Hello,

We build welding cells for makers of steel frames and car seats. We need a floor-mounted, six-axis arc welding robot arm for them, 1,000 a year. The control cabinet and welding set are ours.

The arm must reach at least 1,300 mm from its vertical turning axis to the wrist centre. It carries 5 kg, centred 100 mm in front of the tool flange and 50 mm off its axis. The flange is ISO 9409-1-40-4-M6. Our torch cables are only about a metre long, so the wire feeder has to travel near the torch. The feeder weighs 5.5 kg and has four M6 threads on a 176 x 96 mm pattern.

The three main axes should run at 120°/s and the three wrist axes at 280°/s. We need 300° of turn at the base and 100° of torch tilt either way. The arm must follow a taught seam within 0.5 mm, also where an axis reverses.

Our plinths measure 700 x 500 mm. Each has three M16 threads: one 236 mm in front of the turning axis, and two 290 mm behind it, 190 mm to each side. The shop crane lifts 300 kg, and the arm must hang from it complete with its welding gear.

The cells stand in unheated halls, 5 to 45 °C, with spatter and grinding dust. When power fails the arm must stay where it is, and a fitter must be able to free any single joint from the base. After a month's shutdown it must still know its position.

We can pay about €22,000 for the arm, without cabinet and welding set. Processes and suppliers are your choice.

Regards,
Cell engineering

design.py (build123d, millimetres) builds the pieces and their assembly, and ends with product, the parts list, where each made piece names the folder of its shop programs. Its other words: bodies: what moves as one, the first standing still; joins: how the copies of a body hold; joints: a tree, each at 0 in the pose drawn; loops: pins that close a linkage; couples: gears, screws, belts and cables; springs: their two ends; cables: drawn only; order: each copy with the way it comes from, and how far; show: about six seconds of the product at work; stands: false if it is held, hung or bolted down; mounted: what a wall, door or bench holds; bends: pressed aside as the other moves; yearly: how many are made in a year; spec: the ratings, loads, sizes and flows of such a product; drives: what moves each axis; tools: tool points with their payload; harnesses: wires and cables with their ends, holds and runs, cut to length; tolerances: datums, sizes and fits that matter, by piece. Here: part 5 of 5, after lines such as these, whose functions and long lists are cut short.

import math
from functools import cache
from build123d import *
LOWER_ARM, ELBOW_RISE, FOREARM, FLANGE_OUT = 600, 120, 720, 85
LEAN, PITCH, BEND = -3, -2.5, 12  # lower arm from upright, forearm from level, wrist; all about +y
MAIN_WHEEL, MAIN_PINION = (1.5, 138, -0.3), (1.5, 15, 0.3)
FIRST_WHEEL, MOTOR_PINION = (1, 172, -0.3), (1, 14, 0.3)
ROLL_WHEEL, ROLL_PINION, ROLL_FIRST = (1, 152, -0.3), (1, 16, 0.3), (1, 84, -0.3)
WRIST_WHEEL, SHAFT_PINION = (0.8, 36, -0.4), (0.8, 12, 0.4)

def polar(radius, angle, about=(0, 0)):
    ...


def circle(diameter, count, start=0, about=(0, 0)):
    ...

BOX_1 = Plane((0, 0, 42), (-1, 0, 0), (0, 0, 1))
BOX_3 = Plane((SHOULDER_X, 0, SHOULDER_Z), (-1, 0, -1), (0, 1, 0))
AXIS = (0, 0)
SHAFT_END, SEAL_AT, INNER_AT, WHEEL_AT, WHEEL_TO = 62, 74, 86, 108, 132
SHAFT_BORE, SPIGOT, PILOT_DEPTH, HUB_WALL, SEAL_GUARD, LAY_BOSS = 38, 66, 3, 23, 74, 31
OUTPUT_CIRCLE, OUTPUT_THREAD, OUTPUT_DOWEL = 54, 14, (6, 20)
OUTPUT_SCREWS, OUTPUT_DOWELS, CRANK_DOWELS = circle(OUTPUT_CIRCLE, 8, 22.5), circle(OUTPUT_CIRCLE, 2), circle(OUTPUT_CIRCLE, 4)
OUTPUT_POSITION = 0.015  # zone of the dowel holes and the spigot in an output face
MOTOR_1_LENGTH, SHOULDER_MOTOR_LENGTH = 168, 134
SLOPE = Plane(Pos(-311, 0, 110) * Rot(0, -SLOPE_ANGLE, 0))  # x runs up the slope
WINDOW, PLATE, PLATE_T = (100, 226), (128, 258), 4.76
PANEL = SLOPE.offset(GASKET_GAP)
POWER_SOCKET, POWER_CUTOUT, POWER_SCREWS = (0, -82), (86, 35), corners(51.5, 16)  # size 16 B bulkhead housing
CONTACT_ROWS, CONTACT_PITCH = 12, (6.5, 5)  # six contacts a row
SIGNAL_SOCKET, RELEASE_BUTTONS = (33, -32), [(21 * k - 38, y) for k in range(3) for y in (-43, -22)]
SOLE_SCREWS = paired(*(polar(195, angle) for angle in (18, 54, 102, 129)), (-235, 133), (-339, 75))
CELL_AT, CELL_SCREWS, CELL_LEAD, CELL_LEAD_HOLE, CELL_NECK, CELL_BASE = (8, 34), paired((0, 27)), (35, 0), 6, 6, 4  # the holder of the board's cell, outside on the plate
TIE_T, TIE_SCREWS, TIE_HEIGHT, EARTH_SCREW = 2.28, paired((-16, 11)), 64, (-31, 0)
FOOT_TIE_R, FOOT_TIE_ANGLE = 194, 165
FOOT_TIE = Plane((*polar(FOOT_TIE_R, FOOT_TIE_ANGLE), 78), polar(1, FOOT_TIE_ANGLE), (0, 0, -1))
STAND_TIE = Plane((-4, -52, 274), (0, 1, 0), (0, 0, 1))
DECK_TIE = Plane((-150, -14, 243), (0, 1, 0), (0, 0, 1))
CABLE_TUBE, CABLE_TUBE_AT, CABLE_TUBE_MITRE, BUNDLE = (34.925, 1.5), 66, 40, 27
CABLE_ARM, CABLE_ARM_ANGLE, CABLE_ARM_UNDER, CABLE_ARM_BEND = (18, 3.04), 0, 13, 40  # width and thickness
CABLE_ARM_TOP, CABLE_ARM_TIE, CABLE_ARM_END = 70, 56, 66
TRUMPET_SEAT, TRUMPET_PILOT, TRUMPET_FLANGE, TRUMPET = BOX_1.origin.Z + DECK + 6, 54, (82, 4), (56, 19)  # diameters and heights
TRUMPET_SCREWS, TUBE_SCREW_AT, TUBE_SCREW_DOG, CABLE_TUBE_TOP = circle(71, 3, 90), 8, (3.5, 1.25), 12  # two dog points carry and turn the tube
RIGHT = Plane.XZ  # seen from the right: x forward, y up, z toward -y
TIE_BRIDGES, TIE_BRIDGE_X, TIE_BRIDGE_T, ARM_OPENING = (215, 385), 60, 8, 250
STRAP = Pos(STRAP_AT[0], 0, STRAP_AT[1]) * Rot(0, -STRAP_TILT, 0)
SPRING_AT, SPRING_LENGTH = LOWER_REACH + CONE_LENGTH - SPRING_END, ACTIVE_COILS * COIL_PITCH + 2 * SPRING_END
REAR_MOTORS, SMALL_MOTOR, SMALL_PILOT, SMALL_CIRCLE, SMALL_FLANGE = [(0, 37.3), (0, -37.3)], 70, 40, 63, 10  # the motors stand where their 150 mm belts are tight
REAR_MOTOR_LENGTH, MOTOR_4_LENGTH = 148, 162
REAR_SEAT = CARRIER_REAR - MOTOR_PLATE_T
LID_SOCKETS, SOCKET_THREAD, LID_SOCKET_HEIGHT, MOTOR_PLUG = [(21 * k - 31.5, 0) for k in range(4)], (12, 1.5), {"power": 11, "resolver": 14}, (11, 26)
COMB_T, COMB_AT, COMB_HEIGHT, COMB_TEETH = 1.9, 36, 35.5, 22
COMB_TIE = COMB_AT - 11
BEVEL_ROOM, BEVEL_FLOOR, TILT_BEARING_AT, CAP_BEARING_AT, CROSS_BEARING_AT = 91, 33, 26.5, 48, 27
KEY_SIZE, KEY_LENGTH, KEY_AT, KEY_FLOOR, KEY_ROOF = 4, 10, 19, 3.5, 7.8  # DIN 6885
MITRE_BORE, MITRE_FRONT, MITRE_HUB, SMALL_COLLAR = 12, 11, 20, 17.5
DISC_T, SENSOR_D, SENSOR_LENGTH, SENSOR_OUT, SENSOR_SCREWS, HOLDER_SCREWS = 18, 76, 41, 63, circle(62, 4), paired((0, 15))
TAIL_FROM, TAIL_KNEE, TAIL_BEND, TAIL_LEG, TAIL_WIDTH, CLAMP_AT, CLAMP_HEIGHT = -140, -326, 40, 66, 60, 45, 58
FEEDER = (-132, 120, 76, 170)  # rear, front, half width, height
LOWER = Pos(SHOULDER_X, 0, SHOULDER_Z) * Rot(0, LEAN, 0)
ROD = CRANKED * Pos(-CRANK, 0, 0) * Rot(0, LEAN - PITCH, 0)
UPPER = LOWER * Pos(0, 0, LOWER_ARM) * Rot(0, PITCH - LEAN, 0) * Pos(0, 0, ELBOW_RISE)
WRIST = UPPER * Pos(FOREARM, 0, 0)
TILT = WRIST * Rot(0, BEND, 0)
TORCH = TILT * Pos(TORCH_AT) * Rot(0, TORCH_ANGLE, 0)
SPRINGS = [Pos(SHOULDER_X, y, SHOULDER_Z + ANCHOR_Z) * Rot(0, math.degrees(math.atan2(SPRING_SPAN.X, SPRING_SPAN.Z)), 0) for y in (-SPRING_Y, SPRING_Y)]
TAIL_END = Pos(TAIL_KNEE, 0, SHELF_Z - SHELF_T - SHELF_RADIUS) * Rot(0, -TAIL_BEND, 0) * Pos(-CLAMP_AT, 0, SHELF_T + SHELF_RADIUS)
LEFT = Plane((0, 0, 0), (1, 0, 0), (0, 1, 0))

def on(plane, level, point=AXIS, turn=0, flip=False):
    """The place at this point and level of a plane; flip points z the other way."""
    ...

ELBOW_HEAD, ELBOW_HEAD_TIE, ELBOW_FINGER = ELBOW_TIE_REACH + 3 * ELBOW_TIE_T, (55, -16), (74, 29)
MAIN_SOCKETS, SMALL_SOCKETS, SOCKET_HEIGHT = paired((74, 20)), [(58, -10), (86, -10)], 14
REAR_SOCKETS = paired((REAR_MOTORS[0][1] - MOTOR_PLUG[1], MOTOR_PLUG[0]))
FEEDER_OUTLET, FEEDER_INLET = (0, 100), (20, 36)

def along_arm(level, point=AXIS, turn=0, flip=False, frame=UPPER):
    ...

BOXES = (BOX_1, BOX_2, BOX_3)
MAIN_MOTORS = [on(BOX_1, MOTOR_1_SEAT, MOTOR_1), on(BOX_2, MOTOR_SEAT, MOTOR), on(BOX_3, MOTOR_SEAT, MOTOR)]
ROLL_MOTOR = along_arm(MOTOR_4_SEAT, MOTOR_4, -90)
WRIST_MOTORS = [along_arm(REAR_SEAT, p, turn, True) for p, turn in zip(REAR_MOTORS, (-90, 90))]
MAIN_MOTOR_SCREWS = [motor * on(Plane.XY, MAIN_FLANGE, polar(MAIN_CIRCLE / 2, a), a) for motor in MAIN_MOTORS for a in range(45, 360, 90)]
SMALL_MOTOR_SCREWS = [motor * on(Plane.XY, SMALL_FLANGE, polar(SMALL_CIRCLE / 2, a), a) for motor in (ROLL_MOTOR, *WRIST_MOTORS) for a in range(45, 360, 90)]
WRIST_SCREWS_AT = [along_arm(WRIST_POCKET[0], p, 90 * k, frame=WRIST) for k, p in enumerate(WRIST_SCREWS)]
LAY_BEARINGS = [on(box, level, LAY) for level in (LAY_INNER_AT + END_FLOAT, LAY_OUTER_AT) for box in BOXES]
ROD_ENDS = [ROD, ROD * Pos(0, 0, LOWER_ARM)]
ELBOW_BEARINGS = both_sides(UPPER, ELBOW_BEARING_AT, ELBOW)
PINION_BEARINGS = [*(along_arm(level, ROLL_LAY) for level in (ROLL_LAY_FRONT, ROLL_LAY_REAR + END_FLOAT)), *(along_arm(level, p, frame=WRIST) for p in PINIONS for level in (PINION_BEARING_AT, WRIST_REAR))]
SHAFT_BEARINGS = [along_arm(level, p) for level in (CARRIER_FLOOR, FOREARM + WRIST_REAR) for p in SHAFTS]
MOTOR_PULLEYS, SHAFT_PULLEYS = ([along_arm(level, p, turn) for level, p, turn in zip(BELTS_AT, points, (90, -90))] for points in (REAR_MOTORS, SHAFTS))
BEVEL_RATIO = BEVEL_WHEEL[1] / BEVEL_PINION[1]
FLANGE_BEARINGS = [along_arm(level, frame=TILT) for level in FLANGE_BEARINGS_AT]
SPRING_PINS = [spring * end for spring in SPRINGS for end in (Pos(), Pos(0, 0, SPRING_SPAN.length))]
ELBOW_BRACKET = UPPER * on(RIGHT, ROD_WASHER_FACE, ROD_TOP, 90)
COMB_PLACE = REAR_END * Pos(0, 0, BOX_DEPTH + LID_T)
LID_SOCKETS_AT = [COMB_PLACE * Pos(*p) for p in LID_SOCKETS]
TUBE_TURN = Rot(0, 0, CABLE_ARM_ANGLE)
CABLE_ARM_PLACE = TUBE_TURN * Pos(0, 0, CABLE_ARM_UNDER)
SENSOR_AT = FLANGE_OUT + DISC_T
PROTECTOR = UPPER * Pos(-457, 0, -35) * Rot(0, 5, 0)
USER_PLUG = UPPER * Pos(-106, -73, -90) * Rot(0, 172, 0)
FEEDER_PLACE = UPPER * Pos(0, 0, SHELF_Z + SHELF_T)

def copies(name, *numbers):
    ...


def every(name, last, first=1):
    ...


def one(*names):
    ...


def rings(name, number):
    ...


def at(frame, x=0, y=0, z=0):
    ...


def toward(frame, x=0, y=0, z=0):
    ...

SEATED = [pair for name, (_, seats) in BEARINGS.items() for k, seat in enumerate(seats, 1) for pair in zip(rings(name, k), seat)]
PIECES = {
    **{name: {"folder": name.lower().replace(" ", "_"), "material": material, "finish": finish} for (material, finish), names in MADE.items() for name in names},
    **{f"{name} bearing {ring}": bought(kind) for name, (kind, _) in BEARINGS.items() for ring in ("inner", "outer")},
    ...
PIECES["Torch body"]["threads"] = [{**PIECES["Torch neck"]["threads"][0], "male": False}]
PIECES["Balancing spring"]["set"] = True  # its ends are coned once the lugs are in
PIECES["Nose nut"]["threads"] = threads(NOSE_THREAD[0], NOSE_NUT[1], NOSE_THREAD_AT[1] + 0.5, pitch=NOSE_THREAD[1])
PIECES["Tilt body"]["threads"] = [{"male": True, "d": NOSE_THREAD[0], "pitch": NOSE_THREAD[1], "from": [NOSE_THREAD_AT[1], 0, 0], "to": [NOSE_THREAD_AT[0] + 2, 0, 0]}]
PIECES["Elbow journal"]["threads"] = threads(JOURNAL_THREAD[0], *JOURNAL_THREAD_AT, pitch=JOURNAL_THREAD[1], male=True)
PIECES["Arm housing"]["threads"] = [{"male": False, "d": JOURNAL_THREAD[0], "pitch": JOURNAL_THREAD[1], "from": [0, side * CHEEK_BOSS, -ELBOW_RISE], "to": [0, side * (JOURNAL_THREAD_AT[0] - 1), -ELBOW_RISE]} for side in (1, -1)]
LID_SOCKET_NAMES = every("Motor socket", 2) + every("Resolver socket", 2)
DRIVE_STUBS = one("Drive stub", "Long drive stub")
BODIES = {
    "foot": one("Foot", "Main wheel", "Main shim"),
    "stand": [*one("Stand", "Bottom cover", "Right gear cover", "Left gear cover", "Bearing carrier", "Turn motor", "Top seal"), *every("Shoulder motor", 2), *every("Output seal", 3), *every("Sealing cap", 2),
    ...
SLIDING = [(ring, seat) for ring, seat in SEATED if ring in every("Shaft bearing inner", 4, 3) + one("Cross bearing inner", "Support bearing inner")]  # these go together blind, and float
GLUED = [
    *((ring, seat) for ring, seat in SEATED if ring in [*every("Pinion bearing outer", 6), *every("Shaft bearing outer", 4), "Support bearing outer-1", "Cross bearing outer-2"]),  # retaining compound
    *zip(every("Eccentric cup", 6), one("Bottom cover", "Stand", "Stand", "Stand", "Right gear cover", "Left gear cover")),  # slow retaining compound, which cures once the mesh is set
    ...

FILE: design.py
PRESSED = [
    *(pair for pair in SEATED if pair not in GLUED + SLIDING),  # outer rings are push fits in H7, kept on their shoulders by preload, rib, nut or circlip
    *(BODIES[f"{body} {k}"][:2] for body, axes in (("intermediate", range(1, 5)), ("rotor", range(1, 5)), ("wrist pinion", (5, 6))) for k in axes),  # motor pinions go in chilled, which spares the motors' bearings
    *((f"{a}-{k}", f"{b}-{k}") for a, b in (("Motor pulley", "Wrist rotor"), ("Drive pinion", "Drive tube"), ("Buffer", "Stop pin")) for k in (1, 2)),
    *zip(DRIVE_STUBS + every("Shaft pulley", 2), every("Drive tube", 2) + DRIVE_STUBS),
    *zip(every("Output seal", 3) + one("Roll seal", "Top seal", "Forearm seal") + every("Sealing cap", 2), one("Bottom cover", "Stand", "Bearing carrier", "Roll cover", "Stand", "Arm housing", "Right gear cover", "Left gear cover")),
    *((f"{name}-{k}", seat) for name, seat in (("Elbow seal", "Lower arm-1"), ("Elbow cap", "Lower arm-1"), ("Shaft seal", "Tube flange-1"), ("Port plug", "Motor carrier-1")) for k in (1, 2)),
    *zip(copies("Spring bush", 1, 3, 2, 4), every("Spring lug", 2) + every("Spring eye", 2)),
    *zip(every("Shaft cap", 2) + one("Guide bush", "Cup cap"), ["Main wheel-2", *one("Crank wheel", "Foot", "Bottom cover")]),
    *((part, "Stand-1") for part in every("Cover dowel", 3) + every("Diamond pin", 3) + every("Cup cap", 4, 2) + one("Bearing carrier")),  # all round dowels are m6 in H7, drawn at size
    *((part, "Wrist housing-1") for part in every("Wrist cap", 2) + every("Wrist dowel", 2)),
    *((part, "Arm housing-1") for part in one("Lever pin", "Roll dowel", "Roll diamond pin")),
    ("Crank pin-1", "Crank-1"), ("Flange dowel-1", "Tool flange-1"),
    ("Tilt trunnion-1", "Tilt body-1"), ("Hollow trunnion-1", "Tilt body-1"), ("Key-1", "Cross shaft-1"), ("Key-2", "Tool flange-1"), ("Mitre gear-2", "Tool flange-1"),
]
# The four gear covers, the wrist, the roll wheel's hub and the bearing carrier lie metal to metal in anaerobic sealant, which is not drawn
JOINS = [
    *([*pair, "press"] for pair in PRESSED),
    *([*pair, "glue"] for pair in GLUED),
    ["Roll spindle-1", "Tube plug-1", "weld"], ["Tube plug-1", "Forearm tube-1", "weld"], ["Forearm tube-1", "Tube flange-1", "weld"],  # MAG, in a turning fixture
    *([f"Balancing spring-{k}", f"Spring eye-{k}", "stake"] for k in (1, 2)),  # the end coils are closed over the head
    ["Torch body-1", "Torch holder-1", "clamp"],
    ["Cable arm-1", "Cable tube-1", "weld"],  # TIG
    ["Cable fence-1", "Bottom plate-1", "weld"],  # stitched on its outside
    ["Stop pin-1", "Foot-1", "rests"],
]


def hinge(name, base, frame, moves=None, limits=None, drawn=0):
    """A hinge about the frame's z. Its limits count from the robot's own zero; it stands at drawn."""
    return {"name": name, "type": "hinge", "on": base, "moves": moves or name, "at": at(frame), "axis": toward(frame, z=1), **({"range": [v - drawn for v in limits]} if limits else {})}


JOINTS = [
    hinge("axis 1", "foot", on(BOX_1, INNER_AT), "stand", (-170, 170)),
    {**hinge("axis 2", "stand", BOX_3.location, "lower arm", (-70, 70), LEAN), "after": {"axis 3": 3 - PITCH}},  # the limits of axes 2 and 3 depend on each other through the elbow's
    hinge("axis 3", "stand", on(BOX_3, INNER_AT), "crank", (-65, 70), PITCH),
    hinge("elbow", "lower arm", ELBOW_BEARINGS[1], "arm housing", (-67, 73), PITCH - LEAN),  # into its buffers; the controller keeps it within -65 and 70
    hinge("rod", "crank", ROD * LEFT.location, limits=(-73, 67), drawn=LEAN - PITCH),
    hinge("axis 4", "arm housing", along_arm(0), "forearm", (-150, 150)),
    hinge("axis 5", "forearm", WRIST * LEFT.location, "tilt body", (-115, 115), BEND),
    {**hinge("axis 6", "tilt body", FLANGE_BEARINGS[1], "flange", (-300, 300)), "after": {"axis 2": 0, "axis 3": 0, "axis 5": 0}},
    *(hinge(f"intermediate {k + 1}", "stand", LAY_BEARINGS[k]) for k in range(3)),
    *(hinge(f"rotor {k + 1}", "stand", MAIN_MOTORS[k]) for k in range(3)),
    hinge("intermediate 4", "arm housing", PINION_BEARINGS[0]),
    hinge("rotor 4", "arm housing", ROLL_MOTOR),
    *(hinge(f"rotor {k + 5}", "forearm", along_arm(REAR_SEAT, REAR_MOTORS[k])) for k in (0, 1)),
    *(hinge(f"drive shaft {k + 5}", "forearm", SHAFT_BEARINGS[k]) for k in (0, 1)),
    *(hinge(f"wrist pinion {k + 5}", "forearm", PINION_BEARINGS[2 + 2 * k]) for k in (0, 1)),
    hinge("mitre gear", "tilt body", WRIST * on(LEFT, -KEY_AT)),
    hinge("cross shaft", "forearm", WRIST * on(LEFT, -CAP_BEARING_AT)),
    {**hinge("user plug", "arm housing", USER_PLUG, limits=(-10, 10)), "slack": True},
    *(hinge(f"spring {k}", "stand", spring * LEFT.location) for k, spring in enumerate(SPRINGS, 1)),
    *({"name": f"spring {k} stretch", "type": "slide", "on": f"spring {k}", "moves": f"spring {k} top", "at": at(spring, z=SPRING_AT + SPRING_LENGTH), "axis": toward(spring, z=1), "range": [-1, 120]}
      for k, spring in enumerate(SPRINGS, 1)),
]


def gears(follows, drive, ratio, follower, driver):
    return {"follows": follows, "drive": drive, "ratio": ratio, "between": [follower, driver]}


OUTPUT_WHEELS = every("Main wheel", 2) + one("Crank wheel")
COUPLES = [
    *(gears(f"intermediate {k}", f"axis {k}", sense * MAIN_WHEEL[1] / MAIN_PINION[1], f"Intermediate shaft-{k}", wheel) for k, sense, wheel in zip((1, 2, 3), (1, 1, -1), OUTPUT_WHEELS)),
    *(gears(f"rotor {k}", f"intermediate {k}", -FIRST_WHEEL[1] / MOTOR_PINION[1], f"Motor pinion-{k}", f"Intermediate wheel-{k}") for k in (1, 2, 3)),
    gears("intermediate 4", "axis 4", -ROLL_WHEEL[1] / ROLL_PINION[1], "Roll pinion shaft-1", "Roll wheel-1"),
    gears("rotor 4", "intermediate 4", -ROLL_FIRST[1] / MOTOR_PINION[1], "Motor pinion-4", "Roll intermediate wheel-1"),
    gears("wrist pinion 5", "axis 5", BEVEL_RATIO, "Bevel pinion-1", "Bevel wheel-2"),
    gears("mitre gear", "axis 6", 1, "Mitre gear-1", "Mitre gear-2"),
    gears("wrist pinion 6", "cross shaft", -BEVEL_RATIO, "Bevel pinion-2", "Bevel wheel-1"),
    *(gears(f"drive shaft {k + 4}", f"wrist pinion {k + 4}", -WRIST_WHEEL[1] / SHAFT_PINION[1], f"Drive pinion-{k}", f"Wrist spur wheel-{k}") for k in (1, 2)),
    *({"follows": f"rotor {k + 4}", "drive": f"drive shaft {k + 4}", "between": [f"Motor pulley-{k}", f"Shaft pulley-{k}"], "belt": f"Toothed belt-{k}"} for k in (1, 2)),
]

UP, DOWN, TO_RIGHT, TO_LEFT = [0, 0, 1], [0, 0, -1], [0, -1, 0], [0, 1, 0]
FORE, AFT, OUT, BACK = toward(UPPER, 1), toward(UPPER, -1), toward(TILT, 1), toward(TILT, -1)
ABOVE, BELOW = toward(UPPER, z=1), toward(UPPER, z=-1)
OFF_SLOPE, UNDER_SLOPE = list(SLOPE.z_dir), list(-SLOPE.z_dir)


def put(way, travel, *steps):
    """Steps that all come from one way; each is a copy, a group, or a list of copies."""
    return [{"put": [step] if isinstance(step, str) else step, "from": way, "travel": travel} for step in steps]


def group(name, first, *steps):
    return {"group": name, "steps": [{"put": [first] if isinstance(first, str) else first}, *steps]}


def sideways(name, places, length, motor=None, first=1):
    """Screws that are laid into their channel from the corner or, where that is shut, along the motor's x."""
    ways = [toward(motor, math.copysign(40, (motor.inverse() * place).position.X)) if motor else toward(place, 30) for place in places]
    return [{"put": [f"{name}-{k}"], "path": [toward(place, z=length + 2), way]} for k, (place, way) in enumerate(zip(places, ways), first)]


def output_wheel(k, way):
    """Both bearings are pressed on at the bench, with the shaft's other end on the anvil; their outer rings are push fits in case and cover."""
    inward = [-v for v in way]
    return group(f"output wheel {k}", OUTPUT_WHEELS[k - 1], *put(way, 40, f"Main shim-{k}", rings("Stub", k)), *put(inward, 50, rings("Main", k), every("Output dowel", (2, 4, 8)[k - 1], 2 * k - 1)))


def intermediate_gear(k, way):
    """Wheel and bearings are pressed on at the bench; the outer rings are push fits in the eccentric cups."""
    return group(f"intermediate gear {k}", f"Intermediate shaft-{k}", *put(way, 50, f"Intermediate wheel-{k}", rings("Intermediate", k + 3)), *put([-v for v in way], 20, rings("Intermediate", k)))

def gear_set(k, way):
    """Each wheel overhangs a bearing of the other shaft, so both go in at once, in mesh."""
    return [output_wheel(k, way), intermediate_gear(k, way), group(f"gear set {k}", f"@output wheel {k}", *put(toward(BOXES[k - 1].location, 1), 90, f"@intermediate gear {k}"))]


def shoulder_gears(k, way, cover):
    inward = [-v for v in way]
    return [
        group(f"cover {k}", cover, *put(inward, 60, f"Eccentric cup-{k + 3}"), *put(way, 40, f"Oil plug-{k}")),
        group(f"motor {k}", [f"Shoulder motor-{k - 1}", f"Shoulder rotor-{k - 1}"], *put(inward, 40, f"Motor pinion-{k}")),
        *put(way, 120, f"Shaft cap-{k - 1}", f"Cover dowel-{k}", f"Diamond pin-{k}", f"@cover {k}", every("Cover screw", 11 * k - 11, 11 * k - 21)),
        *put(inward, 20, f"Cup cap-{k}"),  # once the cups are set
        *put(way, 120, f"Sealing cap-{k - 1}", f"Main motor O-ring-{k}", f"@motor {k}"),
        *sideways("Main motor screw", MAIN_MOTOR_SCREWS[4 * k - 4:4 * k], 20, first=4 * k - 3),
    ]


def hang_spring(k, way):
    """A screw jack holds the spring at its fitted length until both pins are in."""
    spring = SPRINGS[k - 1]
    return [
        group(f"lug {k}", f"Spring lug-{k}", *put(way, 30, f"Spring bush-{2 * k - 1}")),
        group(f"eye {k}", f"Spring eye-{k}", *put(way, 30, f"Spring bush-{2 * k}")),
        group(f"spring unit {k}", f"@lug {k}", *put(toward(spring, z=1), 450, f"@eye {k}", f"Balancing spring-{k}")),  # the straight coil slides over both heads
        {"put": [f"@spring unit {k}"], "turn": {"at": at(SPRING_PINS[2 * k - 1]), "axis": TO_LEFT, "angle": -14}, "from": way, "travel": 100},
        *put([1, 0, 0], 50, f"Anchor washer-{k}"),
        *put([-v for v in way], 34, f"Anchor pin-{k}"),
        *put(way, 40, f"Spring washer-{k}", f"Lifting lug-{k}", copies("Spring screw", k, k + 2)),
    ]


ORDER = [
    {"put": ["Foot-1"]},
    group("stop", "Stop pin-1", *put(UP, 40, "Buffer-1")),
    *put(UP, 40, "@stop"),
    *put(DOWN, 90, "Guide bush-1", "Tie bracket-1", every("Bracket screw", 2), "Earth washer-1", "Earth screw-1"),
    *gear_set(1, UP), *gear_set(2, TO_RIGHT), *gear_set(3, TO_LEFT),
    group("cover 1", "Bottom cover-1", *put(UP, 50, "Output seal-1", "Eccentric cup-1")),
    group("gear stand", "Stand-1", *put(DOWN, 130, "Top seal-1", "Eccentric cup-4", "@gear set 1", "Cover dowel-1", "Diamond pin-1", "@cover 1",
                                        every("Bottom screw", 10), "Cup cap-1"), *put(UP, 20, "Cup cap-4")),
    *put(UP, 100, "@gear stand"),
    *put(DOWN, 130, every("Output screw", 8)),
    group("cable guide", "Cable tube-1", *put(toward(TUBE_TURN, -1), 20, "Cable arm-1")),
    *put(UP, 40, "Cable trumpet-1", every("Trumpet screw", 3)), *put(DOWN, 270, "@cable guide"),
    *put(toward(TUBE_TURN, 1), 12, "Tube screw-1"), *put(toward(TUBE_TURN, -1), 12, "Tube screw-2"),
    *put(UP, 100, "Oil plug-1", every("Tie bracket", 3, 2), every("Bracket screw", 6, 3)),
    group("motor 1", one("Turn motor", "Turn rotor"), *put(DOWN, 40, "Motor pinion-1")),
    *put(UP, 100, "Main motor O-ring-1", "@motor 1"),
    *sideways("Main motor screw", MAIN_MOTOR_SCREWS[:4], 20),
    group("arm", "Lower arm-1", *put(TO_LEFT, 110, rings("Support", 1), "Elbow cap-2", rings("Elbow", 2), "Elbow seal-2"), *put(TO_RIGHT, 40, "Elbow cap-1", rings("Elbow", 1), "Elbow seal-1", "Stop pin-2", "Buffer-2"),
          *put(toward(LOWER, -1), 20, "Rear buffer-1")),
    *put([1, 0, 0], 260, "@arm"),
    *put(TO_RIGHT, 130, "Output seal-2", "Eccentric cup-2", "@gear set 2"),
    *put(TO_LEFT, 220, every("Output screw", 16, 9)),  # through the left gear case, which is still empty
    group("crank unit", "Crank-1", *put(TO_RIGHT, 40, "Crank pin-1")),
    {"put": ["@crank unit"], "path": [[0, -27, 0], [-95, 0, 95], [-200, 0, 0]]},
    *put(TO_LEFT, 130, "Bearing carrier-1", "Output seal-3", "Eccentric cup-3", "@gear set 3"),
    *put(TO_LEFT, 170, "Crank screw-1"),
    *shoulder_gears(2, TO_RIGHT, "Right gear cover-1"),
    *shoulder_gears(3, TO_LEFT, "Left gear cover-1"),
    *put(TO_LEFT, 20, every("Hub screw", 3)),
    group("tubular shaft", "Roll spindle-1", *put(FORE, 40, "Tube plug-1", "Forearm tube-1", "Tube flange-1")),
    group("intermediate gear 4", "Roll pinion shaft-1", *put(FORE, 40, "Roll intermediate wheel-1")),
    group("cover 4", "Roll cover-1", *put(FORE, 50, "Roll seal-1", rings("Pinion", 2)), *put(AFT, 30, "Oil plug-4")),
    group("motor 4", one("Roll motor", "Roll rotor"), *put(AFT, 40, "Motor pinion-4")),
    *(group(f"shaft nose {k + 4}", f"Drive pinion-{k}", *put(AFT, 40, f"Shaft seal-{k}")) for k in (1, 2)),
    *(group(f"shaft {k + 4}", f"Drive tube-{k}", *put(AFT, 30, DRIVE_STUBS[k - 1]), *put(FORE, 30, f"@shaft nose {k + 4}")) for k in (1, 2)),
    *(group(f"motor {k + 4}", [f"Wrist motor-{k}", f"Wrist rotor-{k}"], *put(FORE, 30, f"Motor pulley-{k}"), *put(way, 40, f"Pulley screw-{k}")) for k, way in ((1, ABOVE), (2, BELOW))),
    *(group(f"pinion unit {k + 4}", f"Bevel pinion-{k}", *put(AFT, 100, rings("Pinion", 2 * k + 1), f"Pinion spacer-{k}", rings("Pinion", 2 * k + 2), f"Wrist spur wheel-{k}")) for k in (1, 2)),
    group("flange unit", "Tool flange-1", *put(BACK, 80, "Nose nut-1", rings("Flange", 2), "Flange sleeve-1", "Flange spacer-1", rings("Flange", 1), "Mitre shim-1", "Flange nut-1"), *put(TO_LEFT, 20, "Key-2"), *put(BACK, 30, "Mitre gear-2")),
    group("hollow unit", "Hollow trunnion-1", *put(TO_RIGHT, 20, rings("Cross", 2)), *put(TO_LEFT, 30, "Tilt shim-1", rings("Tilt", 1))),
    group("cross unit", "Cross shaft-1", *put(TO_LEFT, 40, "@hollow unit"), {"put": ["Key-1"], "path": [toward(TILT, 2.7), [0, 20, 0]]}, *put(TO_LEFT, 30, "Mitre gear-1")),
    group("bend unit", "Tilt trunnion-1", *put(TO_RIGHT, 30, "Tilt shim-2", rings("Tilt", 2))),
    group("right cap", "Wrist cap-1", *put(TO_LEFT, 20, "Cross shim-1", rings("Cross", 1))),
    group("wrist", "Wrist housing-1", *put(AFT, 110, rings("Shaft", 3), rings("Shaft", 4), every("Wrist dowel", 2), "@pinion unit 5", "@pinion unit 6"), *put(OUT, 90, "Tilt body-1"),
          *put(TO_LEFT, 60, "@bend unit"), *put(TO_RIGHT, 60, "@cross unit"), *put(OUT, 90, "@flange unit"),  # tubes press on the trunnions' collars before the wheels are on
          *put(TO_RIGHT, 60, "Bevel shim-1", "Bevel wheel-1", every("Bevel screw", 8), "@right cap", "Grease plug-1", "Grease plug-3"),
          *put(TO_LEFT, 60, "Bevel shim-2", "Bevel wheel-2", every("Bevel screw", 16, 9), "Wrist cap-2", "Grease plug-2")),
    group("upper arm", "Arm housing-1", *put(FORE, 60, rings("Main", 5), "Forearm seal-1"), *put(FORE, 220, "@tubular shaft"),
          *put(AFT, 70, rings("Main", 4), "Roll shim-1", rings("Pinion", 1), "@intermediate gear 4", "Roll wheel-1", "Roll dowel-1", "Roll diamond pin-1", "@cover 4", every("Roll cover screw", 8), "Motor carrier-1", every("Spindle screw", 6), rings("Shaft", 1), rings("Shaft", 2)),
          *put(FORE, 60, "Roll motor O-ring-1", "@motor 4"), *sideways("Roll motor screw", SMALL_MOTOR_SCREWS[:4], 20, ROLL_MOTOR), *put(FORE, 720, "@shaft 5", "@shaft 6"),
          *(step for k, pulley in enumerate(SHAFT_PULLEYS, 1)  # an anvil backs the shaft's nose while its pulley is pressed on
            for step in (*put(AFT, 40, f"Shaft pulley-{k}"), {"put": [f"Pulley screw-{k + 2}"], "path": [toward(pulley, 16), toward(pulley, z=-40)]}, *put(AFT, 40, f"Toothed belt-{k}"))),
          *put(FORE, 30, "@wrist"), *sideways("Wrist screw", WRIST_SCREWS_AT, 16),
          *put(AFT, 40, "Motor plate-1", every("Carrier screw", 4), "@motor 5"), *sideways("Wrist motor screw", SMALL_MOTOR_SCREWS[4:8], 16),  # a motor enters its slack belt, and is then slid outward
          *put(AFT, 40, "@motor 6"), *sideways("Wrist motor screw", SMALL_MOTOR_SCREWS[8:], 16, WRIST_MOTORS[1] * Rot(0, 0, 90), 5),
          *put(TO_LEFT, 20, every("Port plug", 2)), *put(AFT, 50, "Connection box-1", every("Box screw", 4))),
    *put(ABOVE, 110, "@upper arm"),
    *put(TO_RIGHT, 60, "Elbow journal-1", "Journal nut-1"),
    *put(TO_LEFT, 60, "Elbow journal-2", "Journal nut-2"),
    group("rod unit", "Parallel rod-1", *put(TO_RIGHT, 30, rings("Rod", 1), rings("Rod", 2), every("Rod circlip", 2))),
    *put(TO_RIGHT, 80, "Lever pin-1"), *put(TO_LEFT, 30, "Lever washer-1", "Lever screw-1"),
    *put(TO_RIGHT, 40, "@rod unit", every("Thrust washer", 2), every("Rod washer", 2), "Elbow bracket-1", every("Rod screw", 2)),
    *put(TO_RIGHT, 40, "User plug-1"),
    *hang_spring(1, TO_RIGHT),
    *hang_spring(2, TO_LEFT),
    *put(toward(LOWER * STRAP, 1), 40, "Front buffer-1"), *put(TO_RIGHT, 30, *one("Arm strap", "Strap washer", "Strap screw")), *put(TO_LEFT, 30, "Arm strap-2", "Strap washer-2", "Strap screw-2"),
    group("connector panel", "Connector plate-1", *put(OFF_SLOPE, 40, "Power socket-1", every("Socket screw", 4), "Signal socket-1", every("Brake release button", 6), "Cell holder-1", every("Cell holder screw", 2)),
          *put(UNDER_SLOPE, 40, "Socket nut-1", every("Button nut", 6), every("Standoff", 4), "Measurement board-1", every("Board screw", 4))),
    group("lid", "Box lid-1", *put(AFT, 30, *LID_SOCKET_NAMES)),
    *put(OFF_SLOPE, 60, "Plate gasket-1", "@connector panel", every("Plate screw", 6)),
    *put(DOWN, 30, "Cable disc-1", every("Cable disc screw", 2)),
    group("sole", "Bottom plate-1", *put(UP, 20, "Cable fence-1", "Foam strip-1")),
    *put(DOWN, 30, "@sole", every("Sole screw", len(SOLE_SCREWS))),
    *put(AFT, 40, "@lid", "Cable comb-1", every("Lid screw", 6)),
    group("feeder unit", "Feeder bracket-1", *put(BELOW, 30, "Conduit arm-1"), *put(ABOVE, 30, every("Conduit arm screw", 4), "Wire feeder-1"), *put(BELOW, 30, every("Conduit arm nut", 4), every("Feeder screw", 4)),
          *put(toward(UPPER * TAIL_END, z=1), 30, "Conduit clamp-1"), *put(toward(UPPER * TAIL_END, z=-1), 30, every("Clamp screw", 2))),
    *put(ABOVE, 150, "@feeder unit"), *put(TO_LEFT, 30, every("Seat washer", 4), every("Seat screw", 4)),
    *put(OUT, 60, "Flange dowel-1", "Insulating disc-1", every("Flange washer", 4), every("Flange screw", 4), "Collision sensor-1", every("Sensor screw", 4), "Torch holder-1", every("Holder screw", 2)),
    *put(toward(TORCH, -1), 80, "Torch body-1"), *put(TO_RIGHT, 30, "Torch screw-1"), *put(toward(TORCH, 1), 30, "Torch neck-1"),
]

# Electrics. The cabinet holds transformer, servo drives, safety board and contactors; its stop button opens the contactors and drops the brakes.
#   The drives limit each winding's current and heat.
#   Motors 1 to 3: 3 x 230 V, 4.5 A (11 A peak) from their drives, by Power socket rows 1 to 3 and a screened 6x0.75 cable each.
#   Motors 4 to 6: 3 x 230 V, 1.5 A (4 A peak) from their drives, by rows 4 to 6 and a screened 6x0.34 cable each; those of 5 and 6 plug into the box lid.
#     Their M-coded plugs have U, V, W on poles 1 to 3, the brake on 4 and 5, and earth on the leading PE contact, which is the sixth.
#     Each screen is clamped in its plug's metal shell, and goes by its drain wire to row 8, which the cabinet earths at the drives.
#   Brakes: 24 V, 0.4 A each, from the cabinet's brake output (4 A fuse) by three contacts of rows 10 to 12 to that axis's own release button and back; the cabinet's plug bridges each return to pin 4 of its motor's row.
#     A pressed button takes its brake off that output and onto the release supply. Of the Power socket's 72 contacts, 66 are used.
#   Earth: from the Power socket to a screw of its own in the foot, and by a core of each motor cable to that motor's frame and the link that it is bolted to.
#   User signals: 24 V, 0.25 A, by row 7 and a 6x0.25 cable to the plug at the elbow.
#   Measurement board: 24 V, 0.1 A, and RS-485 by the Signal socket, fused on the board; it excites the six resolvers, from its lithium cell while the power is off.
#     Each resolver has three twisted pairs in a screen, which is earthed at the board only, by pin 7.
#   Wire feeder (42 V) and collision sensor (24 V) hang on the welding set, by the conduit and the torch cable.
HOST_NETS, CELL_NETS = ["+24V", "GND", "BUS_A", "BUS_B"], ["CELL", "GND"]
COLOURS = ["white", "brown", "green", "yellow", "grey", "pink", "black"]


def resolver_nets(axis):
    return ["EXC_A", "EXC_B", f"SIN{axis}", f"SIN{axis}_RET", f"COS{axis}", f"COS{axis}_RET", "SCREEN"]


def motor_cables(axis):
    size, d, amps = (0.75, 8.1, 4.5) if axis < 4 else (0.34, 6.5, 1.5)
    cores = [(f"U{axis}", "black", amps), (f"V{axis}", "brown", amps), (f"W{axis}", "grey", amps), (f"BRAKE{axis}", "red", 0.4), ("BRAKE_0V", "blue", 0.4)]
    return [{"kind": f"6x{size} screened torsion robot cable", "d": d, "from": f"row {axis}", "to": f"power {axis}",
             "cores": [*([net, str(pin), str(pin), colour, load] for pin, (net, colour, load) in enumerate(cores, 1)), ["PE", "6", "PE", "green-yellow", 0], ["MOTOR_SCREEN", "drain", "shell", "screen", 0]]},
            {"kind": "6x0.14 screened twisted-pair torsion robot cable", "d": 5, "from": f"board {axis}", "to": f"resolver {axis}",
             "cores": [[net, str(pin), str(pin), COLOURS[pin - 1], 0.01] for pin, net in enumerate(resolver_nets(axis), 1)]}]


def lead_end(copy, kind, place, **more):
    """An end that comes out along the place's z."""
    return {"on": copy, "by": kind, "at": at(place), "out": toward(place, z=1), "row": toward(place, y=1), **more}


def contact(row, number):
    return on(PANEL, PLATE_T - 14, POWER_SOCKET) * Pos(CONTACT_PITCH[0] * (row - (CONTACT_ROWS + 1) / 2), CONTACT_PITCH[1] * (3.5 - number)) * Rot(180, 0, 0)


def socket_row(row, half=0):
    """Six contacts, or the three of one half."""
    return lead_end("Power socket-1", "ferrule", contact(row, 3.5 - 1.5 * half), pitch=CONTACT_PITCH[1])


def motor_row(axis):
    """The six contacts of a motor, and that of its screen."""
    return {**socket_row(axis), "pins": {**{str(number): at(contact(axis, number)) for number in range(1, 7)}, "drain": at(contact(8, axis))}}


def tied(copy, frame, point, way):
    return {"tie": copy, "at": at(frame, *point), "along": toward(frame, *way)}


def through(frame, *points):
    return [at(frame, *p) for p in points]


MOTOR_SOCKETS = [*([motor * on(Plane.XY, length - SOCKET_HEIGHT, p, flip=True) for p in MAIN_SOCKETS] for motor, length in zip(MAIN_MOTORS, (MOTOR_1_LENGTH, SHOULDER_MOTOR_LENGTH, SHOULDER_MOTOR_LENGTH))),
                 [ROLL_MOTOR * on(Plane.XY, MOTOR_4_LENGTH - SOCKET_HEIGHT, p, flip=True) for p in SMALL_SOCKETS]]
MOTORS = ["Turn motor-1", "Shoulder motor-1", "Shoulder motor-2", "Roll motor-1"]
PLUGS = {"power": "M12 power", "resolver": "M12 8"}
WRIST_LEADS = [(lead, axis) for lead in PLUGS for axis in (5, 6)]
AXIS_1_COIL = [(172 - 6 * k, FOOT_TIE_ANGLE - 40 - 37 * k) for k in range(13)]  # radius and angle, on the cable disc
LOOPS = [(430, -215), (455, -230), (480, -245), (505, -255)]  # from the elbow bracket to each tooth of the comb: length, and how low it hangs
COMB_LEADS = {"power": 16, "resolver": 17.5}  # straight from the tie to the plug
HARNESSES = [{
    "name": "Arm",
    "after": "Rod screw-2",
    "ends": {
        **{f"row {axis}": motor_row(axis) for axis in range(1, 7)},
        "row 7": socket_row(7),
        "user": lead_end("User plug-1", "lead", USER_PLUG * Rot(180, 0, 0), after="User plug-1"),
        **{f"board {axis}": {"board": "Measurement board-1", "ref": f"J{axis}", "keyed": "numbered sleeves and stepped lengths"} for axis in range(1, 7)},
        **{f"{lead} {axis}": lead_end(motor, plug, socket, fitted_in_place=True, keyed="numbered sleeves")
           for axis, (motor, sockets) in enumerate(zip(MOTORS, MOTOR_SOCKETS), 1) for (lead, plug), socket in zip(PLUGS.items(), sockets)},
        **{f"{lead} {axis}": lead_end(name, PLUGS[lead], place * on(Plane.XY, LID_SOCKET_HEIGHT[lead], turn=90), exit=BELOW, fitted_in_place=True, keyed="numbered sleeves", after="Lid screw-6")
           for (lead, axis), name, place in zip(WRIST_LEADS, LID_SOCKET_NAMES, LID_SOCKETS_AT)},
    },
    "holds": {
        "foot": tied("Tie bracket-1", FOOT_TIE.location, (-TIE_T - BUNDLE / 2, 0, 50), (0, 1, 0)),
        "cable arm": tied("Cable arm-1", CABLE_ARM_PLACE, (CABLE_ARM_TIE, 0, CABLE_ARM[1] + BUNDLE / 2), (-1, 0, 0)),
        "trumpet": {"at": [0, -1, TRUMPET_SEAT + TUBE_SCREW_AT], "along": [0, -0.1, 1]},
        "stand": tied("Tie bracket-2", STAND_TIE.location, (12, 0, 54), (0, 0, 1)),
        "deck": tied("Tie bracket-3", DECK_TIE.location, (10.5, 0, 47), (0, 1, 0)),
        **{name: tied("Lower arm-1", LOWER, (TIE_BRIDGE_X - 9.5, 0, z), (0, 0, 1)) for name, z in zip(("arm low", "arm high"), TIE_BRIDGES)},
        "elbow": tied("Elbow bracket-1", ELBOW_BRACKET, (21, 0, 27), (0, 1, 0)),
        "return": tied("Elbow bracket-1", ELBOW_BRACKET, (27.5, 0, 69), (0, -1, 0)),
        **{name: tied("Elbow bracket-1", ELBOW_BRACKET, (*point, ELBOW_HEAD - 3.4), (0, -1, 0)) for name, point in (("head", ELBOW_HEAD_TIE), ("finger", ELBOW_FINGER))},
        **{f"comb {lead} {axis}": {**tied("Cable comb-1", COMB_PLACE, (x, COMB_TIE, COMB_HEIGHT + 3.4), (0, 1, 0)), "after": "Lid screw-6"} for (lead, axis), (x, _) in zip(WRIST_LEADS, LID_SOCKETS)},
    },
    "runs": [
        *([f"row {row}", 240, [-255, -84, 70], [-200, -35, 34], "foot"] for row in range(1, 7)),
        ["row 7", 250, [-250, -84, 76], [-198, -35, 42], "foot"],
        *([f"board {axis}", 284 - 4 * axis, [-262, 70, 60], [-262, 5, 34], [-222, -25, 28], "foot"] for axis in range(1, 7)),
        {"via": ["foot", 1100, *([*polar(radius, angle), 28] for radius, angle in AXIS_1_COIL), "cable arm"], "cover": "spiral"},  # it only bends
        {"via": ["cable arm", 258, [0, 0, 95], "trumpet"], "cover": "ties"},
        ["trumpet", 95, "stand"],
        ["trumpet", 185, [-50, 0, 305], "deck"],
        *(["deck", length, [-200, y, 290], f"{lead} 1"] for lead, y, length in (("power", 36, 155), ("resolver", 56, 190))),
        *(["deck", 385, [-215, side * 60, z], [-150, side * 165, z], f"{lead} {axis}"] for axis, side in ((2, -1), (3, 1)) for lead, z in zip(("power", "resolver"), (290, 265)[::side])),
        ["stand", 490, [40, -45, 385], [130, -12, 465], "arm low"],
        {"via": ["arm low", 171, "arm high"], "cover": "ties"},
        ["arm high", 460, at(LOWER, 22, 0, 485), at(LOWER, 10, -5, 590), at(UPPER, -80, -25, -105), "elbow"],
        ["elbow", 370, *through(UPPER, (-222, -46, -140), (-205, -55, -205), (-238, -70, -228), (-262, -84, -175), (-235, -86, -112)), "return"],
        ["return", 315, at(UPPER, -40, -112, -92), "resolver 4"],
        ["elbow", 565, *through(UPPER, (-224, -50, -135), (-222, -66, -195), (-266, -98, -200), (-282, -110, -130), (-262, -111, -66)), "finger", 340, at(UPPER, -50, -128, -62), "power 4"],
        ["elbow", 315, *through(UPPER, (-224, -52, -130), (-240, -70, -170), (-268, -100, -150), (-232, -110, -90)), "head", 90, "user"],
        *(["elbow", length, *through(UPPER, (-228, -40, -140), (-222, y / 2 - 18, low + 30), (-275, y, low - 20), (-322, y, low + 40)), f"comb {lead} {axis}", COMB_LEADS[lead], f"{lead} {axis}"]
          for (lead, axis), (y, _), (length, low) in zip(WRIST_LEADS, LID_SOCKETS, LOOPS)),
    ],
    "cables": [cable for axis in range(1, 7) for cable in motor_cables(axis)] + [
        {"kind": "6x0.25 torsion robot cable", "from": "row 7", "to": "user", "cores": [[f"USER{pin}", str(pin), str(pin), colour, 0.25] for pin, colour in enumerate(COLOURS[:6], 1)]}],
}, {
    "name": "Signal lead",
    "after": "Board screw-4",
    "ends": {"socket": lead_end("Signal socket-1", "solder", on(PANEL, PLATE_T - 18, SIGNAL_SOCKET, flip=True), pitch=3), "board": {"board": "Measurement board-1", "ref": "J7"}},
    "runs": [{"via": ["socket", 50, "board"], "cover": "twisted"}],
    "wires": [[net, f"socket.{pin}", f"board.{pin}", f"AWG24 {COLOURS[pin - 1]}", 0.1] for pin, net in enumerate(HOST_NETS, 1)],
}, {
    "name": "Cell lead",
    "after": "Board screw-4",
    "ends": {"holder": lead_end("Cell holder-1", "lead", on(PANEL, PLATE_T, CELL_AT) * on(Plane.XY, -CELL_NECK, CELL_LEAD, flip=True)), "board": {"board": "Measurement board-1", "ref": "BT1", "fitted_in_place": True}},
    "runs": [{"via": ["holder", 46, "board"], "cover": "twisted"}],
    "wires": [[net, f"holder.{pin}", f"board.{pin}", f"AWG24 {colour}", 0.05] for pin, (net, colour) in enumerate(zip(CELL_NETS, ("red", "black")), 1)],
}, {
    "name": "Earth lead",
    "after": "Earth screw-1",
    "ends": {"socket": lead_end("Power socket-1", "ferrule", on(PANEL, PLATE_T - 14, POWER_SOCKET) * Pos(-40, 15) * Rot(180, 0, 0)),
             "frame": {"on": "Earth screw-1", "by": "ring M5", "at": at(FOOT_TIE.location, *EARTH_SCREW, 1), "out": toward(FOOT_TIE.location, y=-1), "row": DOWN}},
    "runs": [["socket", 235, [-270, -45, 50], [-190, -20, 62], "frame"]],
    "wires": [["PE", "socket.1", "frame.1", "2.5 mm2 green-yellow"]],
}]


def flying_leads(lead, axis, name, place):
    """From a socket in the lid to its wrist motor."""
    k = list(PLUGS).index(lead)
    plug = WRIST_MOTORS[axis - 5] * on(Plane.XY, REAR_MOTOR_LENGTH + 4, REAR_SOCKETS[(k + axis) % 2])
    return {"name": f"Wrist {lead} {axis}", "after": "Box screw-4",
            "ends": {"lid": lead_end(name, "lead", place * on(Plane.XY, -6, flip=True)), "motor": lead_end(f"Wrist motor-{axis - 4}", ("Micro-Fit 2x3", "JST PH 6")[k], plug, keyed="numbered sleeves")},
            "runs": [["motor", 85, "lid"]],
            "wires": [[net, f"lid.{pole}", f"motor.{pin}", f"{('AWG22 600 V', 'AWG26')[k]} {colour}", amps] for net, pin, pole, colour, amps in motor_cables(axis)[k]["cores"][:6]]}


def release_leads(axis, button):
    return {"name": f"Brake release {axis}", "after": "Button nut-6",
            "ends": {"row": socket_row(10 + (axis - 1) // 2, (-1) ** axis), "button": lead_end(f"Brake release button-{axis}", "solder", on(PANEL, PLATE_T - 18, button, flip=True), pitch=3)},
            "runs": [["row", round(82 - 0.6 * button[0]), "button"]],
            "wires": [[net, f"row.{pin}", f"button.{pin}", f"AWG22 {colour}", 0.4] for pin, (net, colour) in enumerate((("BRAKE_OUT", "white"), (f"BRAKE{axis}", "red"), ("RELEASE_24V", "orange")), 1)]}


HARNESSES += [flying_leads(*lead, name, place) for lead, name, place in zip(WRIST_LEADS, LID_SOCKET_NAMES, LID_SOCKETS_AT)]
HARNESSES += [release_leads(axis, button) for axis, button in enumerate(RELEASE_BUTTONS, 1)]


def hose(d, *points):
    return {"d": d, "finish": "black rubber", "through": [[body, at(frame, *p), toward(frame, *Vector(way).normalized())] for body, frame, p, way in points]}


def coiled(frame, radius, turns, *points):
    """The places and ways of a lead that winds round a line through these points."""
    line = Edge.make_spline([Vector(p) for p in points])
    for k in range(4 * turns + 1):
        way, turn = line % (k / (4 * turns)), 90 * k
        across = way.cross(Vector(0, 1, 0)).normalized().rotate(Axis((0, 0, 0), way), turn)
        yield frame, tuple(line @ (k / (4 * turns)) + across * radius), way.cross(across) + way * (line.length / (2 * math.pi * radius * turns))


CABLES = [  # the welding set's own hoses, which come with it and are only drawn
    hose(34, ("arm housing", FEEDER_PLACE, (FEEDER[1] + 45, *FEEDER_OUTLET), (1, 0, 0)), ("arm housing", UPPER, (320, 24, 248), (1, 0, 0)), ("arm housing", UPPER, (436, 10, 188), (4, -1, -4)),
         ("arm housing", UPPER, (655, -50, 55), (1, 0, 0)), ("flange", TORCH, (-127, -12, -29), (4, 1, 4)),
         ("flange", TORCH, (-22, 0, 0), (1, 0, 0))),  # torch cable: current, gas and wire; its slack, which lets the wrist bend down, hangs beside the wrist
    hose(48, ("arm housing", FEEDER_PLACE, (FEEDER[0] - 14, *FEEDER_INLET), (-1, 0, 0)), ("arm housing", UPPER * TAIL_END, (0, 0, CLAMP_HEIGHT), (-1, 0, 0)), ("arm housing", PROTECTOR, (0, 0, 0), (0, 0, -1)),
         ("stand", UPPER, (-460, 0, -528), (-1, 0, -9)), ("foot", UPPER, (-690, 0, -766), (-1, 0, 0)), ("foot", UPPER, (-900, 0, -670), (-4, 0, 3))),  # conduit to the welding set
    hose(62, *(("arm housing", PROTECTOR, (0, 0, z), (0, 0, -1)) for z in (21, -21))),  # wear ring of the conduit, ribs
    hose(10, ("arm housing", FEEDER_PLACE, (FEEDER[0], -40, 105), (-1, 0, 0)), ("arm housing", UPPER, (-324, -42, 158), (-1, 0, -1)), ("arm housing", UPPER, (-432, -42, -59), (-1, 0, -3)),
         ("stand", UPPER, (-600, -42, -440), (-3, 0, -4)), ("foot", UPPER, (-900, -42, -655), (-3, 0, -1))),  # liner that brings the welding wire
    hose(3.5, ("flange", TILT, (SENSOR_AT + 10, -8, SENSOR_D / 2 - 2), (0, 0, 1)), *(("flange", *p) for p in coiled(TILT, 4.5, 24, (SENSOR_AT + 16, -10, 46), (165, -24, 67), (216, -33, 122))),
         ("flange", TORCH, (8, -10, 24), (2, 1, -2))),  # coiled lead of the collision sensor
    hose(16, ("arm housing", UPPER, (FEEDER[1], 56, 176), (1, 0, 0)), ("arm housing", UPPER, (253, 60, 124), (0, 0, -1)), ("arm housing", UPPER, (220, 60, 86), (-1, 0, 0)), ("arm housing", UPPER, (188, 72, 130), (0, 0, 1)),
         ("arm housing", UPPER, (192, 76, 225), (0, 0, 1)), ("arm housing", UPPER, (FEEDER[1], 50, 270), (-1, 0, 0))),  # gas hose in front of the feeder
    hose(8, ("arm housing", UPPER, (FEEDER[1], 30, 180), (1, 0, -1)), ("arm housing", UPPER, (200, 42, 112), (1, 0, 0)), ("arm housing", UPPER, (240, 40, 216), (0, 0, 1)),
         ("arm housing", UPPER, (FEEDER[1], 28, 274), (-1, 0, 0))),  # control lead beside it
]


def output_face(plane, dowels, way, spigot=True):
    """The output dowels carry torque and so are all round; their holes are held to close positions."""
    def close(point, level, d):
        return {"at": at(plane.location, *point, level), "d": d, "position": OUTPUT_POSITION}
    return {"features": [close(p, SHAFT_END + way * OUTPUT_DOWEL[1] / 4, OUTPUT_DOWEL[0]) for p in dowels] + spigot * [close(AXIS, SHAFT_END + PILOT_DEPTH / 2, SPIGOT)]}


TOLERANCES = {
    "Main wheel": output_face(Plane.XY, OUTPUT_DOWELS, 1),
    "Foot": output_face(BOX_1, OUTPUT_DOWELS, -1),
    "Lower arm": output_face(RIGHT, circle(OUTPUT_CIRCLE, len(OUTPUT_DOWELS), 45), -1),
    "Crank wheel": output_face(Plane.XY, CRANK_DOWELS, 1, spigot=False),
    "Crank": output_face(LEFT, circle(OUTPUT_CIRCLE, len(CRANK_DOWELS), -45), -1, spigot=False),
}

product = {
    "name": "Six-axis arc welding robot",
    "yearly": 1000,
    "pieces": PIECES,
    "bodies": BODIES,
    "joins": JOINS,
    "joints": JOINTS,
    "loops": [{"between": ["rod", "arm housing"], "at": at(ROD_ENDS[1]), "axis": TO_LEFT},
              {"between": ["cross shaft", "mitre gear"], "at": at(TILT, MITRE_BORE / 2, -KEY_AT), "axis": TO_LEFT},  # no pin but the key: this shaft turns by axis 5 plus axis 6
              *({"between": [f"spring {k} top", "arm housing"], "at": at(SPRING_PINS[2 * k - 1]), "axis": TO_LEFT} for k in (1, 2))],
    "couples": COUPLES,
    "bends": [["Front buffer-1", "Arm housing-1"], ["Rear buffer-1", "Arm housing-1"]],
    "springs": [{"copy": f"Balancing spring-{k}", "from": [f"spring {k}", at(spring, z=SPRING_AT)], "to": [f"spring {k} top", at(spring, z=SPRING_AT + SPRING_LENGTH)]} for k, spring in enumerate(SPRINGS, 1)],
    "drives": [
        {"joint": "axis 1", "by": ["Turn motor-1", "Turn rotor-1"], "rated": 320, "peak": 800, "speed": 120, "brake": True},  # 113 to 1
        {"joint": "axis 2", "by": ["Shoulder motor-1", "Shoulder rotor-1"], "rated": 260, "peak": 650, "speed": 120, "brake": True},  # at full lean the springs take 240 of 350 N m; the rod leads the elbow's moment to axis 3
        {"joint": "axis 3", "by": ["Shoulder motor-2", "Shoulder rotor-2"], "rated": 260, "peak": 650, "speed": 120, "brake": True},
        {"joint": "axis 4", "by": ["Roll motor-1", "Roll rotor-1"], "rated": 40, "peak": 90, "speed": 280, "brake": True},  # 57 to 1
        {"joint": "axis 5", "by": ["Wrist motor-1", "Wrist rotor-1"], "rated": 18, "peak": 38, "speed": 280, "brake": True},  # 32 to 1
        {"joint": "axis 6", "by": ["Wrist motor-2", "Wrist rotor-2"], "rated": 5, "peak": 12, "speed": 280, "brake": True, "with": "axis 5"},  # the mitre gears limit the torque
    ],
    "tools": [{"on": "Tool flange-1", "at": at(TILT, FLANGE_OUT), "payload_kg": 5}],
    "harnesses": HARNESSES,
    "cables": CABLES,
    "order": ORDER,
    "tolerances": TOLERANCES,
    "show": [
        {"move": {"axis 1": -35, "axis 2": 30, "axis 3": 22, "axis 4": -25, "axis 5": 10, "axis 6": 35}, "seconds": 1.4},
        {"move": {"axis 1": 0, "axis 2": 14, "axis 3": 28, "axis 4": 0, "axis 5": -5, "axis 6": 0}, "seconds": 1.3, "steady": True},
        {"move": {"axis 1": 35, "axis 2": 30, "axis 3": 22, "axis 4": 25, "axis 5": 10, "axis 6": -35}, "seconds": 1.3, "steady": True},
        {"move": {"axis 1": 20, "axis 2": -42, "axis 3": -15, "axis 4": 60, "axis 5": 45, "axis 6": -70}, "seconds": 1.3},
        {"move": {"axis 1": 0, "axis 2": 0, "axis 3": 0, "axis 4": 0, "axis 5": 0, "axis 6": 0}, "seconds": 1},
    ],
    "stands": False,  # bolted down in a fenced cell, which guards crank, rod and springs
    "mounted": ["Foot-1"],
    "spec": {"grams": 236000, "mates": [["Tool flange-1", "PCD 40"]]},  # 225 kg of robot and an estimated 11 kg of welding gear
}
